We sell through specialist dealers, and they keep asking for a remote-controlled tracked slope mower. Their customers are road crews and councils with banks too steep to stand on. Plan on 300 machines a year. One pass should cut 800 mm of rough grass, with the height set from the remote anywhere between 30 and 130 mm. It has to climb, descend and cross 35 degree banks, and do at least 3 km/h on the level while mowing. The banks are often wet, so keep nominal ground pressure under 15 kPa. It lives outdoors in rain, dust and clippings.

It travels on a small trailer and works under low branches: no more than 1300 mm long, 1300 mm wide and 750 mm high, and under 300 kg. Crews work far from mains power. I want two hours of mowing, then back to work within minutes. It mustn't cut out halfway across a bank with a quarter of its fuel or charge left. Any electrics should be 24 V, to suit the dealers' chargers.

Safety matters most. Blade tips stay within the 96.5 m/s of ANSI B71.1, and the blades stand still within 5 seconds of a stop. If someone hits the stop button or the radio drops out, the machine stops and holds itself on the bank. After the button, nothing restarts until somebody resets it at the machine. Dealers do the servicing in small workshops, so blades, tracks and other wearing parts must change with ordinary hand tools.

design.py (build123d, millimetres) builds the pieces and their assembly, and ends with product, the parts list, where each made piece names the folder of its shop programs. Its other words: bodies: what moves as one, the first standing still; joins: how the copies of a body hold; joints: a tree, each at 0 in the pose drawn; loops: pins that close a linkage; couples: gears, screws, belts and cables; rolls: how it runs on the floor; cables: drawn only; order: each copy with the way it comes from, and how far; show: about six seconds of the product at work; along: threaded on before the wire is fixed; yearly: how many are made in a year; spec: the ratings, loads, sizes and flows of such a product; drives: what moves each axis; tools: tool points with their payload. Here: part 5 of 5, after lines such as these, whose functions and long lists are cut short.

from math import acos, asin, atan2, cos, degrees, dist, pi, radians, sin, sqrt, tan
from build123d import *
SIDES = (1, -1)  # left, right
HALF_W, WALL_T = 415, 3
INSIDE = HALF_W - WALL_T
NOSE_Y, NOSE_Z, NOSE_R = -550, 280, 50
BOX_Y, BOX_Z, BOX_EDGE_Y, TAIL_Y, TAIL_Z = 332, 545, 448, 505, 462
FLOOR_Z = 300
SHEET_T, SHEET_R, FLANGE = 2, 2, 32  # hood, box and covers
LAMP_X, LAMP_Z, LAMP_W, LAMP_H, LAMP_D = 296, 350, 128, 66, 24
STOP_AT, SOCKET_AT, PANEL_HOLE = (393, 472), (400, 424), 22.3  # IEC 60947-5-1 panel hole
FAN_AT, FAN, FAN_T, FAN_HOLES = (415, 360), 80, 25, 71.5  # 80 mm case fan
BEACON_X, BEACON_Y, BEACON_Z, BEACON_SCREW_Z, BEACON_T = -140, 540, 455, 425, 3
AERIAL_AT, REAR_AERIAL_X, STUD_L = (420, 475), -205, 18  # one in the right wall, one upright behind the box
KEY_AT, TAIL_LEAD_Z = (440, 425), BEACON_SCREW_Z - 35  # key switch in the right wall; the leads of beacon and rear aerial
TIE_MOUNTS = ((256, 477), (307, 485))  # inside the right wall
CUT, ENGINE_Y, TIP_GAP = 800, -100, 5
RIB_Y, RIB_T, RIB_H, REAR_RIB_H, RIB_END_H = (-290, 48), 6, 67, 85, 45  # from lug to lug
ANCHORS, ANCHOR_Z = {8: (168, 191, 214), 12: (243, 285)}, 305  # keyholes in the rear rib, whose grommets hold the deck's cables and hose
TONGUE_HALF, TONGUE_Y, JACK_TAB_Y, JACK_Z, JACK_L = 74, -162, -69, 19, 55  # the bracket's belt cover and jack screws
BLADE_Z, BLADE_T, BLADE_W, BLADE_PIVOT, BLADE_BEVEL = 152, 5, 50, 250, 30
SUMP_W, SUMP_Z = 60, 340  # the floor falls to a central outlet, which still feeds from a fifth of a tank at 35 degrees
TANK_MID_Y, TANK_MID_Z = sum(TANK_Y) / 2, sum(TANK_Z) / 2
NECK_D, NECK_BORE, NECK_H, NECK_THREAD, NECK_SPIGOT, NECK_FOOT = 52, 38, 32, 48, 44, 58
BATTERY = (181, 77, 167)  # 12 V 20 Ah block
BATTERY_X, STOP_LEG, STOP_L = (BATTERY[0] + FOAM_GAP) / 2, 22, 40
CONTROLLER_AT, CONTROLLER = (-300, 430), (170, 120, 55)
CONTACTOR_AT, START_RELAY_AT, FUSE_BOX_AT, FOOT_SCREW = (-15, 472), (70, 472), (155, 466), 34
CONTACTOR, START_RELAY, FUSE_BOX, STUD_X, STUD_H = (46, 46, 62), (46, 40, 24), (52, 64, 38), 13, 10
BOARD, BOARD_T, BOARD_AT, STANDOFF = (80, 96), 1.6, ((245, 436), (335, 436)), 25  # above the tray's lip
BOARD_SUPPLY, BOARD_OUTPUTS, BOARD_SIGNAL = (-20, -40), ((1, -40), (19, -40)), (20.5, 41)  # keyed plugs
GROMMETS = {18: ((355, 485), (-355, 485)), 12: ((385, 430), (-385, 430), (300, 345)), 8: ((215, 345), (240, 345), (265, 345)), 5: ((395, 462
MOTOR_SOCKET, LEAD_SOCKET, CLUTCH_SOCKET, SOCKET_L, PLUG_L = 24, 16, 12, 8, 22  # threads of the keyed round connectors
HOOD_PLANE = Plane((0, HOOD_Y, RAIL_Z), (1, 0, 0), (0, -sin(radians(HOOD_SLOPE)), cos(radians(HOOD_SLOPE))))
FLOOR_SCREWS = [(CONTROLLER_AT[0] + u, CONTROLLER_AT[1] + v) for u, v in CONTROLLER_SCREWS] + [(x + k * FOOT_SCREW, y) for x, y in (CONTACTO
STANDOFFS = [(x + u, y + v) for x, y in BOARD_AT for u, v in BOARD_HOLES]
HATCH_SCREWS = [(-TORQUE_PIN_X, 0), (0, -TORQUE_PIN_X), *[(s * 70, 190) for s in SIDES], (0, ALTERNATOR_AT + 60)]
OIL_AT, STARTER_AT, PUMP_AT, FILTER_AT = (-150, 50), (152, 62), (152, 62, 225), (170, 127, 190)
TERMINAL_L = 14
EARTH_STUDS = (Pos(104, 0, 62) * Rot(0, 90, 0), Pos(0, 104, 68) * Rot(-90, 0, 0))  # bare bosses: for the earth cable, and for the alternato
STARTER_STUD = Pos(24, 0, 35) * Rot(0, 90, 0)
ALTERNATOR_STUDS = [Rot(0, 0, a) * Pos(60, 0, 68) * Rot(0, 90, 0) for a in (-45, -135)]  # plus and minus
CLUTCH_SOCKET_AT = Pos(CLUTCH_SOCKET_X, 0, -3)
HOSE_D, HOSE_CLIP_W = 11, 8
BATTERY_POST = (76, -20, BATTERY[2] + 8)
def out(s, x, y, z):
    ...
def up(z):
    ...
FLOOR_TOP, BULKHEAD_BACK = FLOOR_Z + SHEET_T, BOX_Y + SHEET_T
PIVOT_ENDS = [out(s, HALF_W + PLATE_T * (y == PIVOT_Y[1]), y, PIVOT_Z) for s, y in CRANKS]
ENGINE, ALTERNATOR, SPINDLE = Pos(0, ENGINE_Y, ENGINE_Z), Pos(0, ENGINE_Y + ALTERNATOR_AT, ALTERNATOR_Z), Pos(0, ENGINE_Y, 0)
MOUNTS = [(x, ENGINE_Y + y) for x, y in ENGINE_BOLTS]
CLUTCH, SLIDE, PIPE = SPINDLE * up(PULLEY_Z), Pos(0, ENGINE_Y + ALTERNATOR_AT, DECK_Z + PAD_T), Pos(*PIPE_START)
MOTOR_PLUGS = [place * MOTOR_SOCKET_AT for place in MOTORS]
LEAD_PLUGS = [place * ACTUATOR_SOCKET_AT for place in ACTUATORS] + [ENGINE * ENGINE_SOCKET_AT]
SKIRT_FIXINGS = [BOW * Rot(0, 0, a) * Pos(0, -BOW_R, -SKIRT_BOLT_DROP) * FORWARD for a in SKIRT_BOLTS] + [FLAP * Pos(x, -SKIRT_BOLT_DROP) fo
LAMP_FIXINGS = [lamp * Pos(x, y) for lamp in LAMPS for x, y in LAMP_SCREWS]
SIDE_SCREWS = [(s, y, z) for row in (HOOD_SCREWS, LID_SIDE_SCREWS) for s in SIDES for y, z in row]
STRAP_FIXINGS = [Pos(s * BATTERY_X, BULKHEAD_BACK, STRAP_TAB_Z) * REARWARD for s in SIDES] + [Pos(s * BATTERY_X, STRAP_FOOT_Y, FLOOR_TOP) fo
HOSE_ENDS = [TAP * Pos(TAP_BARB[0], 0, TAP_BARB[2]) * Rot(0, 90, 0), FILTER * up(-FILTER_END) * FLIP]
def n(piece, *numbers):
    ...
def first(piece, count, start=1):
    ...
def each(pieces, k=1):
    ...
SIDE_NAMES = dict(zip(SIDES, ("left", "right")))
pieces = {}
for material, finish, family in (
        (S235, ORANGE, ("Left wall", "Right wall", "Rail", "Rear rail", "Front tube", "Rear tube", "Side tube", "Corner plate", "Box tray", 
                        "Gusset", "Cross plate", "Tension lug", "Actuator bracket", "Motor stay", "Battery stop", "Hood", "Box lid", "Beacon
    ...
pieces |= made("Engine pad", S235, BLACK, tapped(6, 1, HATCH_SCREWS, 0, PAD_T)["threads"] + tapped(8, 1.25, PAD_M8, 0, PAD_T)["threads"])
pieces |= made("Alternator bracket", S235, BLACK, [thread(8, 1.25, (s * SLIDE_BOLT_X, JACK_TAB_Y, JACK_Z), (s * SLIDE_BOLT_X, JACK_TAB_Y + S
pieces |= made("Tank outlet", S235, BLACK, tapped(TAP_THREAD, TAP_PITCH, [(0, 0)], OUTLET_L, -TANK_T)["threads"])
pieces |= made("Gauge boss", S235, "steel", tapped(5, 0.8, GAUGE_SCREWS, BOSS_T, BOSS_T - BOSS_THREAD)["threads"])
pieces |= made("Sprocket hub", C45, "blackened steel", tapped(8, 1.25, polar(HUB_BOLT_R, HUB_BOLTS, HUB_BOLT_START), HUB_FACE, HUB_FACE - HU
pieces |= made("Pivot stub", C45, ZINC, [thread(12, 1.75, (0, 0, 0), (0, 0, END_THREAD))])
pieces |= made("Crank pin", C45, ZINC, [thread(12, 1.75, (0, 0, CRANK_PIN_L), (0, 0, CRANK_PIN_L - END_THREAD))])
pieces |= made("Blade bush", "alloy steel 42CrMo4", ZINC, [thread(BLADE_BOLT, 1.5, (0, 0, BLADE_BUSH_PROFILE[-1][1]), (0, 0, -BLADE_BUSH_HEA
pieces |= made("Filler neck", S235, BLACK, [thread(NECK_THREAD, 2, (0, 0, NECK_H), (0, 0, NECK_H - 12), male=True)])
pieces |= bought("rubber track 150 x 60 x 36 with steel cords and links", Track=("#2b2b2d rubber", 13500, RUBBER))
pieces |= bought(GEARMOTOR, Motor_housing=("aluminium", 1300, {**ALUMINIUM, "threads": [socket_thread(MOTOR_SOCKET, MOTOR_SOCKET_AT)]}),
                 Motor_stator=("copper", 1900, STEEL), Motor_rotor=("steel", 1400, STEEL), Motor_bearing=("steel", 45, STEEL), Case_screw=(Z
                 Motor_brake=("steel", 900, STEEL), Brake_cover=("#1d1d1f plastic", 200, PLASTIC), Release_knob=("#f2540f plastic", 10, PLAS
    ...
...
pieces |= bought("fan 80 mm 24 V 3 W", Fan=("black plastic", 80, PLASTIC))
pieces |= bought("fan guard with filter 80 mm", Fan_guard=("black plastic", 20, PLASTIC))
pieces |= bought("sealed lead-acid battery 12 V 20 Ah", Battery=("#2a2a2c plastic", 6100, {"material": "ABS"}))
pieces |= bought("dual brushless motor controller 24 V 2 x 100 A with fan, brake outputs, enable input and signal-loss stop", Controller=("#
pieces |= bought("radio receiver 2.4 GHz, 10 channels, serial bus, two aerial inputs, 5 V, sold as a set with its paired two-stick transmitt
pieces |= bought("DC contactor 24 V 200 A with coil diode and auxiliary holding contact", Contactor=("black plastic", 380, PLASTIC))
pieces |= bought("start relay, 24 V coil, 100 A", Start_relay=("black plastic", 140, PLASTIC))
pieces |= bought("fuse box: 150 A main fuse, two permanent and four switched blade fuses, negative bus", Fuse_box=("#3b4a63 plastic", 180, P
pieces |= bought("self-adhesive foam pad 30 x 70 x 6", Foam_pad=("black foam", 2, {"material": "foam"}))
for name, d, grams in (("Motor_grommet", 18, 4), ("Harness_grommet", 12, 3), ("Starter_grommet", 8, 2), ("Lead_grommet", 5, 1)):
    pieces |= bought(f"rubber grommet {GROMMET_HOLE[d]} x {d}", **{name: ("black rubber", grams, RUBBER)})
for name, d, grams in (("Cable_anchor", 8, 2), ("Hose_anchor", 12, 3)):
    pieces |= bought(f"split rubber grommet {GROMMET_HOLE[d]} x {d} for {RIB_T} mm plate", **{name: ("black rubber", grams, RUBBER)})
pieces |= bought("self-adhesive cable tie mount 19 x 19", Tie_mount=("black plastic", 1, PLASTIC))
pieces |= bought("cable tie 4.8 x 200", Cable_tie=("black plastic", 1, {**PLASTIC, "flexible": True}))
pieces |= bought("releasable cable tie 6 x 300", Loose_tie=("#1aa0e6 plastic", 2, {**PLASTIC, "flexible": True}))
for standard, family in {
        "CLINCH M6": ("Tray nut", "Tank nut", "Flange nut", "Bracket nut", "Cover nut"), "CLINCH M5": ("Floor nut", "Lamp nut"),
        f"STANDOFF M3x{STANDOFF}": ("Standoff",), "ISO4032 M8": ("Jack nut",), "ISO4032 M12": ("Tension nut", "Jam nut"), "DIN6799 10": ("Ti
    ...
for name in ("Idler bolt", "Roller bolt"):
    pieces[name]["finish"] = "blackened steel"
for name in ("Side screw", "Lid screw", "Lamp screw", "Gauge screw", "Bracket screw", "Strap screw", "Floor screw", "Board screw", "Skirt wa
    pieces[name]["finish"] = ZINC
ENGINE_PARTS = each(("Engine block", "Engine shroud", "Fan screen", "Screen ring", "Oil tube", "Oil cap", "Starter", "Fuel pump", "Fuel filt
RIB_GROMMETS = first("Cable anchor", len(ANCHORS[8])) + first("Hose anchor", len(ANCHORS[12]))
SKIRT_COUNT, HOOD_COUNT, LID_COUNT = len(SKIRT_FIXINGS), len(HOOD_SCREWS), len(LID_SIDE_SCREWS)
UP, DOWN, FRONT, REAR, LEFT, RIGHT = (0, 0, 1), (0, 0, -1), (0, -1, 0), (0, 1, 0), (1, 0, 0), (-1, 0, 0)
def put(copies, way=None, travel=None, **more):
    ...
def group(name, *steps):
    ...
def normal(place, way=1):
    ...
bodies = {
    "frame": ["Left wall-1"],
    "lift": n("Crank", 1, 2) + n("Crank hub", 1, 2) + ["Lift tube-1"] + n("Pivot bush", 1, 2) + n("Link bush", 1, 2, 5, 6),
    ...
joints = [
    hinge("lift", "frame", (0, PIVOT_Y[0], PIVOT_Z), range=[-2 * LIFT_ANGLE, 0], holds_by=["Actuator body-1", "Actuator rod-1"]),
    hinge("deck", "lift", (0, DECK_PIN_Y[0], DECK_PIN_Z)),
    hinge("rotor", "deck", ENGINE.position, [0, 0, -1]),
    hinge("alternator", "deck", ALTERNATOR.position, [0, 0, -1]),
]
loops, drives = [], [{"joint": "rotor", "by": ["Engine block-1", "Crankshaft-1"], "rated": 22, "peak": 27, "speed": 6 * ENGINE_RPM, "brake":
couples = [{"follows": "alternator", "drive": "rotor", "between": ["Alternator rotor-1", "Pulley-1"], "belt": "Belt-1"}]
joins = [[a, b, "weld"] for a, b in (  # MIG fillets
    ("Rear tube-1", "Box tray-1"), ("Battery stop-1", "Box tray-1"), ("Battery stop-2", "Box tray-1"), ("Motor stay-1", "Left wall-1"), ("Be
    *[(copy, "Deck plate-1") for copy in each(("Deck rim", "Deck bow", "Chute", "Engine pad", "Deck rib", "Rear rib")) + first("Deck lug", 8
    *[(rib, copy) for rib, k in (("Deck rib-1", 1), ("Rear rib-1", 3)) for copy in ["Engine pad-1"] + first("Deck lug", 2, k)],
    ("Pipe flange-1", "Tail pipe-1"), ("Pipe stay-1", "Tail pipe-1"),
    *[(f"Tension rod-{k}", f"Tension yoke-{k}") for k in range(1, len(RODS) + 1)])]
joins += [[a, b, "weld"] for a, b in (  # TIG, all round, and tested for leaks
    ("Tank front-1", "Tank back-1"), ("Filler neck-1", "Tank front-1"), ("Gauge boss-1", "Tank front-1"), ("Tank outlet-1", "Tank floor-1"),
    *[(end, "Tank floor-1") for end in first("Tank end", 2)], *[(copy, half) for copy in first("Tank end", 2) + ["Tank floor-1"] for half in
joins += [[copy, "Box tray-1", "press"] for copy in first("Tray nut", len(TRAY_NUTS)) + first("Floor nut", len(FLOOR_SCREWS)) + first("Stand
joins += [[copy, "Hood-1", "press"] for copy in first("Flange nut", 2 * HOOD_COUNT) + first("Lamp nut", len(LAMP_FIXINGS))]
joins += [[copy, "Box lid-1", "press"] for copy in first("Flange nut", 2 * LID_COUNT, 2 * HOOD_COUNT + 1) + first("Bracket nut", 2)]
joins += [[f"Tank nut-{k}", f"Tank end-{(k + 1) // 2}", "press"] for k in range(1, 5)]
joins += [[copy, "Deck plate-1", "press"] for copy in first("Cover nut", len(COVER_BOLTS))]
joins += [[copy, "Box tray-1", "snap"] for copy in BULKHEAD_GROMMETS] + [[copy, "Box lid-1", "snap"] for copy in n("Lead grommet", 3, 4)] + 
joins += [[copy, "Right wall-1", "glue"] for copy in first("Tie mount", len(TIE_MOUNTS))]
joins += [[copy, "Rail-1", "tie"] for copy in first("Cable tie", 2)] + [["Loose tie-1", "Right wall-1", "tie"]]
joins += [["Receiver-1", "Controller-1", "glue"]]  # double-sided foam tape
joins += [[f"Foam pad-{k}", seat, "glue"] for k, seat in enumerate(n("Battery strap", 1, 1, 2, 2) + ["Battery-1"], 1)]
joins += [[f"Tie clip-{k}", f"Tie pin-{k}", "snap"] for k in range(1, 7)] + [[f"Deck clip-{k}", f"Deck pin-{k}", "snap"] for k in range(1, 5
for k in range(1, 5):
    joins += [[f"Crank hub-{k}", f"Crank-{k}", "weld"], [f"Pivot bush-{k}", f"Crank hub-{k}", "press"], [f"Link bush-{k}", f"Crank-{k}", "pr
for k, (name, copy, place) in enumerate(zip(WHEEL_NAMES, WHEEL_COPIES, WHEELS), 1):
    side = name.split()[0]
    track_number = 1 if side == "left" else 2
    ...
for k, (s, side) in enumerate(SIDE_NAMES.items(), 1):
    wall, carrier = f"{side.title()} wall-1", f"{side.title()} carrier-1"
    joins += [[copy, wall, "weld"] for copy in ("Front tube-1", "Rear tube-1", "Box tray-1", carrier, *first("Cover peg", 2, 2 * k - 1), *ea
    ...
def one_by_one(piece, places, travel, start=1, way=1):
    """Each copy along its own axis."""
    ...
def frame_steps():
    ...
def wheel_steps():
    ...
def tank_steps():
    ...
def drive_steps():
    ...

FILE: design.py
def lift_steps():
    # The front cranks are welded with a bar through their two deck bush seats, which sets them in line
    yield group("lift shaft", put("Lift tube-1"), put("Crank-1", LEFT, 20), put("Crank-2", RIGHT, 20), put("Crank hub-1", LEFT, 30), put("Crank hub-2", RIGHT, 30),
                put(["Pivot bush-1", "Link bush-2", "Link bush-5"], LEFT, 30), put(["Pivot bush-2", "Link bush-1", "Link bush-6"], RIGHT, 30), put("Pivot stub-1", LEFT, 45), put("Pivot stub-2", RIGHT, 45))
    yield put("@lift shaft", path=[[0, 10, 0], [0, 0, -300]])
    for k, (s, side) in enumerate(SIDE_NAMES.items(), 1):
        outboard, inboard = (s, 0, 0), (-s, 0, 0)
        yield group(f"{side} crank", put(f"Crank-{k + 2}"), put(f"Crank hub-{k + 2}", outboard, 30), put([f"Pivot bush-{k + 2}", f"Link bush-{k + 6}"], outboard, 30),
                    put([f"Pivot bush-{k + 4}", f"Link bush-{k + 2}"], inboard, 30), put(f"Crank pin-{k}", inboard, 90), put(f"Thrust washer-{k}", outboard, 15))
        yield put(f"@{side} crank", DOWN, 300)
    yield from one_by_one("Pivot washer", PIVOT_ENDS, 20) + one_by_one("Pivot bolt", PIVOT_ENDS, 35)
    for k, (s, side) in enumerate(SIDE_NAMES.items(), 1):
        outboard, inboard = (s, 0, 0), (-s, 0, 0)
        yield group(f"{side} tie bar", put(f"Tie bar-{k}"), put(f"Post cheek-{2 * k - 1}", inboard, 20), put(f"Post cheek-{2 * k}", outboard, 20))
        yield from (put(f"@{side} tie bar", path=[[0, 0, 25], [0, -480, 0]]), put(n("Tie pin", k, k + 2), inboard, 55), put(n("Tie clip", k, k + 2), (0, -s, 0), 20))
        yield put(each(("Actuator body", "Actuator motor", "Actuator rod"), k), path=[[0, 0, 40], [-s * 100, 0, 0], [0, 0, 250]])
        yield from (put(f"Actuator sleeve-{k}", path=[[0, 0, 60], [-s * 120, 0, 0], [0, 0, 200]]), put(f"Actuator screw-{k}", outboard, 90), put(f"Actuator nut-{k}", inboard, 30),
                    put(f"Tie pin-{k + 4}", inboard, 55), put(f"Tie clip-{k + 4}", (0, -s, 0), 20))


def deck_steps():
    yield group("engine", put(ENGINE_PARTS + ["Crankshaft-1"]), put("Engine key-1", LEFT, 20), put("Hose clip-2", DOWN, 20))
    yield group("blade bar", put("Blade bar-1"), put(n("Blade", 1, 2), DOWN, 30), put(n("Blade bush", 1, 2), DOWN, 30), put(n("End washer", 4, 5), UP, 20), put(n("Blade bolt", 1, 2), UP, 30))
    yield group("alternator", put("Alternator bracket-1"), put(["Alternator-1", "Alternator rotor-1"], UP, 50), put(n("Alternator bolt", 1, 2), DOWN, 50),
                put(n("Jack nut", 1, 2), REAR, 15), put(n("Jack screw", 1, 2), REAR, JACK_L + 5))
    yield group("tail pipe", put("Tail pipe-1"), put("Pipe flange-1", FRONT, 15), put("Pipe stay-1", REAR, 160))
    yield group(
        "deck", put("Deck plate-1"), put("Deck rim-1", DOWN, 50), put("Deck bow-1", DOWN, 100), put("Chute-1", DOWN, 100), put(["Engine pad-1"] + first("Deck lug", 4), UP, 50),
        put("Belt guard-1", UP, 100), put(each(("Deck rib", "Rear rib")), UP, 150), put(first("Deck lug", 4, 5), UP, 150), put(first("Cover nut", 4), DOWN, 100), put(RIB_GROMMETS, FRONT, 15),
        put("Skirt-1", FRONT, 60), put("Skirt strip-1", FRONT, 60), put("Chute flap-1", REAR, 20), put("Flap strip-1", REAR, 20),
        *one_by_one("Skirt washer", SKIRT_FIXINGS, 15), *one_by_one("Skirt bolt", SKIRT_FIXINGS, 30), *one_by_one("Skirt nut", SKIRT_FIXINGS, 15, way=-1),
        put("@alternator", path=[[0, 80, 0], [0, 0, 200]]), put(first("Spacer", len(MOUNTS)), UP, 50), put("@engine", UP, 200),
        put(first("Mount washer", len(MOUNTS)), DOWN, 100), put(first("Mount bolt", len(MOUNTS)), DOWN, 100), put("Pulley-1", DOWN, 120),
        put("Belt-1", in_place="wound"),  # from below, over both pulleys, while the bracket is slid forward; the jack screws then tension it, and the bracket is clamped
        put(first("Slide washer", 4), UP, 20), put(first("Slide bolt", 4), UP, 30),
        put("Belt hatch-1", DOWN, 100), put(first("Hatch bolt", len(HATCH_SCREWS)) + ["Torque screw-1"], DOWN, 100), put("Alternator cover-1", UP, 350), put(first("Cover bolt", 4), UP, 30),
        put("@tail pipe", path=[[-5, 5, 0], [0, 0, 300]]), put(n("Pipe bolt", 1, 2), REAR, 20), put(n("Pipe bolt", 3, 4), RIGHT, 20), put(n("Pipe nut", 1, 2), LEFT, 20),
        put(each(("Clutch field", "Clutch rotor", "Clutch hub")), DOWN, 120), put("End washer-3", DOWN, 30), put("Centre bolt-1", DOWN, 80), put("@blade bar", DOWN, 60),
        put(first("Bar bolt", 4), DOWN, 35), put("Clutch plug-1", path=[[0, 0, 9], [60, 0, 0]]))
    yield put("@deck", DOWN, 600)
    for k, s in enumerate(SIDES, 1):
        yield from (put(n("Deck pin", k, k + 2), (-s, 0, 0), 35), put(n("Deck clip", k, k + 2), (0, -s, 0), 20))
        yield put(f"Track-{k}", in_place="wound")  # endless: levered on over the slack idlers
    yield from one_by_one("Motor plug", MOTOR_PLUGS, 20) + one_by_one("Lead plug", LEAD_PLUGS, 20)


def closing_steps():
    yield from (put("Fan guard-1", LEFT, 30), put("Fan-1", path=[[-5, 0, 0], [0, 0, 260]]), put(first("Fan screw", 4), LEFT, 50), put(first("Fan nut", 4), RIGHT, 15),
                put("Fan guard-2", RIGHT, 30), put(first("Vent screw", 4), RIGHT, 30), put(first("Fan nut", 4, 5), LEFT, 15), put(first("Tie mount", len(TIE_MOUNTS)), LEFT, 15))
    yield from (put(each(("Controller", "Contactor", "Start relay", "Fuse box")), UP, 260), put(first("Floor screw", len(FLOOR_SCREWS)), UP, 20), put("Receiver-1", UP, 200),
                put(each(("Relay board", "Engine board")), path=[[0, 0, 25], [0, 130, 0]]), put(first("Board screw", len(STANDOFFS)), UP, 260), put(n("Cable tie", 1, 2) + ["Loose tie-1"], in_place="tied"))
    yield from (put(["Stop switch-1", "Stop button-1"], LEFT, 60), put("Charging socket-1", LEFT, 45), put(n("Panel nut", 1, 2), RIGHT, 50),
                put("Aerial-1", RIGHT, 30), put("Aerial nut-1", LEFT, 30), put(["Key switch-1", "Switch key-1"], RIGHT, 50), put("Panel nut-3", LEFT, 50))
    yield group("left battery", put("Battery-1"), put("Foam pad-5", RIGHT, 20))
    yield from (put(battery, path=[[0, 0, 55], [0, 32, 0], [0, 0, 220]]) for battery in ("Battery-2", "@left battery"))
    for k, side in enumerate(SIDE_NAMES.values(), 1):
        yield group(f"{side} strap", put(f"Battery strap-{k}"), put(f"Foam pad-{2 * k - 1}", DOWN, 20), put(f"Foam pad-{2 * k}", FRONT, 20))
        yield put(f"@{side} strap", path=[[0, 0, 36], [0, 32, 0], [0, 0, 240]])
    yield from one_by_one("Strap screw", STRAP_FIXINGS, 20)
    lid_nuts = 2 * HOOD_COUNT + 1
    yield group("lid", put("Box lid-1"), put(first("Flange nut", LID_COUNT, lid_nuts), RIGHT, 15), put(first("Flange nut", LID_COUNT, lid_nuts + LID_COUNT), LEFT, 15),
                put(n("Bracket nut", 1, 2), FRONT, 15), put(n("Lead grommet", 3, 4), REAR, 15), put("Beacon bracket-1", REAR, 30), put(n("Bracket screw", 1, 2), REAR, 20),
                put(["Beacon base-1", "Beacon dome-1"], UP, 40), put("Aerial-2", UP, 30), put(["Beacon nut-1", "Aerial nut-2"], DOWN, 30))
    yield group("hood", put("Hood-1"), put(first("Flange nut", HOOD_COUNT), RIGHT, 15), put(first("Flange nut", HOOD_COUNT, HOOD_COUNT + 1), LEFT, 15),
                put(first("Lamp nut", len(LAMP_FIXINGS)), REAR, 15), *[put(each(("Lamp lens", "Lamp reflector", "Lamp gasket"), k), FRONT, 30) for k in (1, 2)],
                put(n("Lamp guard", 1, 2), FRONT, 40), put(first("Lamp screw", len(LAMP_FIXINGS)), FRONT, 20))
    yield from (put("@lid", UP, 260), put("@hood", tuple(HOOD_PLANE.z_dir), 400), put(first("Lid screw", 4), UP, 20), *one_by_one("Side screw", [out(s, 0, 0, 0) for s, _, _ in SIDE_SCREWS], 20))


GROMMET_Y = BOX_Y + SHEET_T / 2


def cable(d, finish, start, end, *points):
    """start and end: the cable's direction there; a point is (x, y, z) on the frame, or (body, x, y, z). It passes the bulkhead and the rear rib square."""
    at = [Vector(p[-3:]) for p in points]
    between = [Vector(0, c.Y - a.Y, 0) if b.Y in (GROMMET_Y, RIB_Y[1]) else (b - a).normalized() + (c - b).normalized() for a, b, c in zip(at, at[1:], at[2:])]
    ways = [Vector(start), *between, Vector(end)]
    return {"d": d, "finish": finish, "through": [[p[0] if len(p) == 4 else "frame", list(p[-3:]), list(way.normalized())] for p, way in zip(points, ways)]}


def gripped(d, k):
    x, z = GROMMETS[d][k]
    return x, GROMMET_Y, z


def anchored(d, k):
    return "deck", ANCHORS[d][k], RIB_Y[1], ANCHOR_Z


def loop_to_deck(d, k):
    """From a grommet low in the bulkhead to its anchor: an S with slack for the deck's whole travel."""
    (x0, _, _), x1 = gripped(d, k + 2 * (d == 12)), ANCHORS[d][k]
    return [gripped(d, k + 2 * (d == 12)), (x0 - 4, 268, 376), ((x0 + x1) / 2, 198, 318), ("deck", x1 + 14, 128, 254), anchored(d, k)]


def end_of(place, length, body="frame"):
    return body, *(place * up(length)).position


def lane(x0, x1, y, z):
    """A straight run along the rear of the box."""
    return [(x0 + (x1 - x0) * k / 4, y, z) for k in range(5)]


def on_top(at, case, x, y):
    """A point on the lid of a switchgear case."""
    return at[0] + x, at[1] + y, FLOOR_TOP + case[2]


def stud(at, case, s):
    return at[0] + s * STUD_X, at[1], FLOOR_TOP + case[2] + STUD_H


def on_board(k, x, y):
    return BOARD_AT[k][0] + x, BOARD_AT[k][1] + y, FLOOR_Z + STANDOFF + BOARD_T


# Supply rails
#   24 V, 150 A fuse: two 12 V 20 Ah batteries in series. The 28 V 55 A alternator charges them through that fuse, the charging socket through a 10 A one.
#   24 V traction, 2 x 70 A peak: main fuse - contactor - controller, in 25 mm2.
#   Contactor's coil, 5 A fuse: key switch - stop button - the contactor's own holding contact, which the key bridges in its reset position. After a stop nothing restarts
#     until the key is turned again; with the key out nothing draws current. The controller's enable input lies on the coil's terminal, and its logic runs from there:
#     a stop drops the drives, closes both spring brakes and unpowers the receiver, also downhill, where the motors feed the contactor's output.
#     The open contactor unpowers the engine board, so that the blade clutch brakes and the ignition is grounded.
#   24 V auxiliary, from the contactor's output through blade fuses: relay board 10 A, engine board 7.5 A, lamps and beacon 5 A, box fan 2 A.
#   24 V starter, 60 A for seconds: main fuse - start relay - starter, in 25 mm2. 5 V, 0.2 A: controller to receiver.
#   0 V: right battery to the controller and to the fuse box's bus; from there an earth cable to the engine block, and a strap on to the alternator's minus stud,
#     so that no current crosses paint or the lift's bushes.
# Loads and inputs
#   Track motors (phases, Hall sensors, brake coil): controller, one 18 mm conduit and plug each.
#   Lift actuators, 2 x 3 A, with their limit switches: relay board, one 12 mm conduit and plug each.
#   Start relay's coil, 0.5 A: engine board, a twin lead with its own 0 V. Ignition stop: a resting contact of that board, which only ever grounds it.
#   Blade clutch, 2 A: that board's transistor. Ignition and clutch share the engine harness; the clutch's pair leaves it at the engine's plug.
#   Lamps, beacon, box fan: fuse box, a twin lead each. Receiver: servo leads to the controller and to both boards, a coaxial lead to each aerial.
# What crosses the box runs along its rear, so that the batteries lift out. The ties that bind it into one loom are left out
CONDUIT, RED, BLACK_LEAD = "#1c1c1e plastic", "red rubber", "black rubber"  # the corrugated conduit is drawn smooth, and ring lugs and the boards' plugs are left out
STRIP_Y, STRIP_Z = CONTROLLER_AT[1] + 12 - CONTROLLER[1] / 2, FLOOR_TOP + CONTROLLER[2] + 12
POST_Y, POST_Z = BULKHEAD_BACK + BATTERY[1] / 2 + BATTERY_POST[1], FLOOR_TOP + BATTERY_POST[2]
END_POST, MIDDLE_POST = BATTERY_X + BATTERY_POST[0], BATTERY_X - BATTERY_POST[0]
RECEIVER_TOP = FLOOR_TOP + CONTROLLER[2] + 15
FUSES, SWITCH, RELAY = (FUSE_BOX_AT, FUSE_BOX), (CONTACTOR_AT, CONTACTOR), (START_RELAY_AT, START_RELAY)
cables = [
    # Track motors
    *[cable(18, CONDUIT, (0, -0.4, 1), DOWN, end_of(place, PLUG_L), (s * 266, 70, 590), (s * 318, 152, 566), (s * 356, 245, 510), gripped(18, k), *tail)
      for k, (s, place, tail) in enumerate(zip(SIDES, MOTOR_PLUGS, ([(325, 425, 482), *lane(220, -120, 466, 476), (-215, 425, 462), (-242, STRIP_Y, STRIP_Z)], [(-352, 378, 435), (-350, STRIP_Y, STRIP_Z)])))],
    # Actuators
    cable(12, CONDUIT, UP, LEFT, on_board(0, *BOARD_OUTPUTS[1]), (285, 402, 395), (350, 385, 424), gripped(12, 0), (397, 225, 510), (403, 150, 548), (403, 0, 548), (403, -118, 548),
          ("left actuator", 362, -185, 532), ("left actuator", 305, -228, 512), ("left actuator", 294, -243, 474), end_of(LEAD_PLUGS[0], PLUG_L, "left actuator")),
    cable(12, CONDUIT, UP, DOWN, on_board(0, *BOARD_OUTPUTS[0]), (250, 420, 405), *lane(170, -220, 468, 452), (-350, 425, 438), gripped(12, 1), (-399, 262, 470), (-402, 130, 520),
          (-402, 20, 505), (-402, -120, 500), ("right actuator", -405, -168, 512), ("right actuator", -392, -218, 532), end_of(LEAD_PLUGS[1], PLUG_L, "right actuator")),
    # Lamps
    cable(5, BLACK_LEAD, UP, FRONT, on_top(*FUSES, 18, -24), (225, 430, 430), (365, 372, 455), gripped(5, 0), (386, 225, 520), (392, 150, 546), (392, 90, 549), (392, 0, 549), (392, -118, 549),
          (392, -260, 545), (335, -430, 495), (LAMP_X, -500, 400), (LAMP_X, -525, 354), (LAMP_X, NOSE_Y + 6, LAMP_Z)),
    cable(5, BLACK_LEAD, UP, FRONT, on_top(*FUSES, -18, 24), *lane(85, -220, 484, 440), (-360, 425, 452), gripped(5, 1), (-398, 230, 505), (-404, 130, 531),
          (-404, 20, 516), (-406, -110, 514), (-408, -175, 532), (-407, -240, 538), (-398, -300, 528), (-335, -430, 495), (-LAMP_X, -500, 400), (-LAMP_X, -525, 354), (-LAMP_X, NOSE_Y + 6, LAMP_Z)),
    # To the deck: alternator, earth, starter, engine harness, fuel hose. On the deck: the alternator's strap and the clutch's lead
    cable(8, RED, UP, normal(ALTERNATOR_STUDS[0], -1), stud(*FUSES, -1), (172, 450, 408), (203, 395, 378), *loop_to_deck(8, 0), ("deck", 154, 14, 312), ("deck", 118, 14, 340), ("deck", 92, 56, 346),
          end_of(ALTERNATOR * ALTERNATOR_STUDS[0], TERMINAL_L, "deck")),
    cable(8, BLACK_LEAD, UP, RIGHT, on_top(*FUSES, 18, 12), (198, 462, 398), (232, 388, 378), *loop_to_deck(8, 1), ("deck", 191, -25, 308), ("deck", 168, -88, 332),
          end_of(ENGINE * EARTH_STUDS[0], TERMINAL_L, "deck")),
    cable(8, RED, UP, RIGHT, stud(*RELAY, 1), (110, 480, 398), (205, 462, 422), (256, 378, 380), *loop_to_deck(8, 2), ("deck", 220, -12, 314), ("deck", 228, -38, 365),
          end_of(ENGINE * Pos(*STARTER_AT, 85) * STARTER_STUD, TERMINAL_L, "deck")),
    cable(12, CONDUIT, UP, RIGHT, on_board(1, *BOARD_OUTPUTS[1]), (342, 396, 378), (308, 378, 362), *loop_to_deck(12, 0), ("deck", 246, -35, 312), ("deck", 212, -95, 368),
          end_of(LEAD_PLUGS[2], PLUG_L, "deck")),
    cable(HOSE_D, BLACK_LEAD, LEFT, UP, end_of(HOSE_ENDS[0], 2), end_of(HOSE_ENDS[0], 20), (100, TANK_MID_Y, SUMP_Z - 30), (235, 262, 292), (292, 175, 272), ("deck", 290, 105, 285), anchored(12, 1),
          ("deck", 278, 5, 335), ("deck", 232, 0, 378), ("deck", 182, 20, 398), *[end_of(HOSE_ENDS[1], z, "deck") for z in (20, 2)]),
    cable(8, BLACK_LEAD, normal(ALTERNATOR_STUDS[1]), FRONT, end_of(ALTERNATOR * ALTERNATOR_STUDS[1], TERMINAL_L, "deck"), ("deck", -62, 62, 360), ("deck", -30, 52, 385), ("deck", -4, 46, 362),
          end_of(ENGINE * EARTH_STUDS[1], TERMINAL_L, "deck")),
    cable(5, BLACK_LEAD, (1, -1, 0), DOWN, end_of(LEAD_PLUGS[2], PLUG_L, "deck"), ("deck", 160, -125, 360), ("deck", 148, -115, 300), end_of(CLUTCH * CLUTCH_SOCKET_AT, PLUG_L, "deck")),
    # Batteries: link, plus to the main fuse, fuse to contactor, contactor to controller, minus to controller and to the bus, fuse to the start relay
    cable(8, RED, RIGHT, RIGHT, (MIDDLE_POST - 6, POST_Y, POST_Z - 3), (6 - MIDDLE_POST, POST_Y, POST_Z - 3)),
    cable(8, RED, REAR, DOWN, (END_POST, POST_Y + 6, POST_Z - 3), (END_POST, 415, POST_Z), (END_POST, 452, 425), stud(*FUSES, 1)),
    cable(8, RED, UP, DOWN, stud(*FUSES, -1), (110, 466, 408), (35, 468, 415), stud(*SWITCH, 1)),
    cable(8, RED, UP, DOWN, stud(*SWITCH, -1), (-75, 466, 418), (-230, 440, 422), (-285, STRIP_Y, STRIP_Z)),
    cable(8, BLACK_LEAD, RIGHT, DOWN, (-END_POST - 6, POST_Y, POST_Z - 3), (-240, 358, 465), (-305, 378, 420), (-310, STRIP_Y, STRIP_Z)),
    cable(8, BLACK_LEAD, REAR, DOWN, (-END_POST, POST_Y + 6, POST_Z - 3), (-END_POST, 415, POST_Z), *lane(-110, 100, 464, 434), on_top(*FUSES, 4, 12)),
    cable(8, RED, UP, DOWN, stud(*FUSES, -1), (118, 455, 392), (75, 460, 384), stud(*RELAY, -1)),
    # Contactor: output to the switched fuses, coil supply with its 0 V, stop button, key switch, the controller's enable input
    cable(6, RED, UP, DOWN, stud(*SWITCH, -1), (-5, 486, 402), (105, 490, 396), on_top(*FUSES, -18, 12)),
    cable(3, RED, UP, DOWN, on_top(*FUSES, -18, -12), (110, 454, 385), (20, 456, 392), on_top(*SWITCH, 6, -16)),
    cable(6, BLACK_LEAD, RIGHT, DOWN, (INSIDE - 40, *STOP_AT), (320, 432, 462), *lane(220, 30, 442, 458), on_top(*SWITCH, -6, -16)),
    cable(6, BLACK_LEAD, LEFT, DOWN, (36 - HALF_W, *KEY_AT), (-335, 462, 420), *lane(-270, -75, 490, 408), on_top(*SWITCH, -6, 16)),
    cable(3, RED, UP, DOWN, on_top(*SWITCH, 6, 16), (-24, 495, 378), *lane(-70, -250, 488, 376), (-300, 462, 385), (-326, 408, 396), (-330, STRIP_Y, STRIP_Z)),
    # Charging socket, box fan, beacon
    cable(6, RED, RIGHT, DOWN, (HALF_W - 30, *SOCKET_AT), (320, 445, 420), (205, 486, 408), on_top(*FUSES, 18, 24)),
    cable(3, RED, RIGHT, DOWN, (INSIDE - FAN_T, *FAN_AT), (340, 450, 385), (200, 492, 385), on_top(*FUSES, 6, 26)),
    cable(5, BLACK_LEAD, DOWN, DOWN, (BEACON_X, BEACON_Y, BEACON_Z - STUD_L), (BEACON_X, 533, 402), (BEACON_X, 512, TAIL_LEAD_Z), (BEACON_X, 496, TAIL_LEAD_Z), *lane(-100, 90, 486, 422),
          on_top(*FUSES, -6, 26)),
    # Receiver: aerials, controller, boards; the boards' supply; the start relay's coil
    cable(3, BLACK_LEAD, LEFT, DOWN, (STUD_L - HALF_W, *AERIAL_AT), (-330, 440, 470), (-268, 452, 420), (-258, 452, RECEIVER_TOP)),
    cable(5, BLACK_LEAD, DOWN, DOWN, (REAR_AERIAL_X, BEACON_Y, BEACON_Z - STUD_L), (REAR_AERIAL_X, 533, 402), (REAR_AERIAL_X, 512, TAIL_LEAD_Z), (REAR_AERIAL_X, 496, TAIL_LEAD_Z), (-222, 462, 398),
          (-242, 452, RECEIVER_TOP)),
    cable(4, BLACK_LEAD, UP, DOWN, (-250, 435, RECEIVER_TOP), (-258, 410, 398), (-265, STRIP_Y, STRIP_Z)),
    *[cable(4, BLACK_LEAD, UP, DOWN, (-255 + 10 * k, 470, RECEIVER_TOP), *lane(-190, 150, 482, 448 + 6 * k), (BOARD_AT[k][0] - 15, 480, 395), on_board(k, *BOARD_SIGNAL)) for k in (0, 1)],
    *[cable(5, RED, UP, DOWN, on_top(*FUSES, 6 * k, -24), (198, 432, 378 - 8 * k), (BOARD_AT[k][0] - 25, 404, 366), on_board(k, *BOARD_SUPPLY)) for k in (0, 1)],
    cable(4, BLACK_LEAD, UP, DOWN, on_board(1, *BOARD_OUTPUTS[0]), (318, 418, 372), (215, 422, 360), (125, 428, 356), (85, 448, 352), on_top(*RELAY, 0, -14)),
]

product = {
    "name": "Remote-controlled tracked slope mower",
    "yearly": 300,
    "pieces": pieces,
    "bodies": bodies,
    "joins": joins,
    "joints": joints,
    "loops": loops,
    "couples": couples,
    "drives": drives,
    "cables": cables,
    "tools": [{"on": "Blade-1", "at": [CUT / 2, ENGINE_Y, BLADE_Z], "payload_kg": 0}],  # the blade's tip; a mower carries no payload
    "rolls": {"along": list(FRONT), "wheels": [[f"{side} sprocket", f"Sprocket-{k}"] for k, side in enumerate(SIDE_NAMES.values(), 1)]},
    "order": [*frame_steps(), *wheel_steps(), *tank_steps(), *drive_steps(), *lift_steps(), *deck_steps(), *closing_steps()],
    "show": [
        {"move": {"lift": -40, "rotor": 720}, "seconds": 1.5},
        {"move": {"roll": 500, "rotor": 2520}, "seconds": 2.5, "steady": True},
        {"move": {"lift": 0, "rotor": 3240}, "seconds": 1.5},
    ],
    "spec": {"size": [1120, 1150, None], "grams": 250000, "volts": 24,
             "loads": [{"joint": "left sprocket", "newton_metres": 85}, {"joint": "rotor", "newton_metres": 22}],
             "flows": [{"of": "petrol", "in": [0, TANK_MID_Y, BOX_Z + NECK_H / 2], "out": list((HOSE_ENDS[0] * up(12)).position), "bore": 3}]},
}
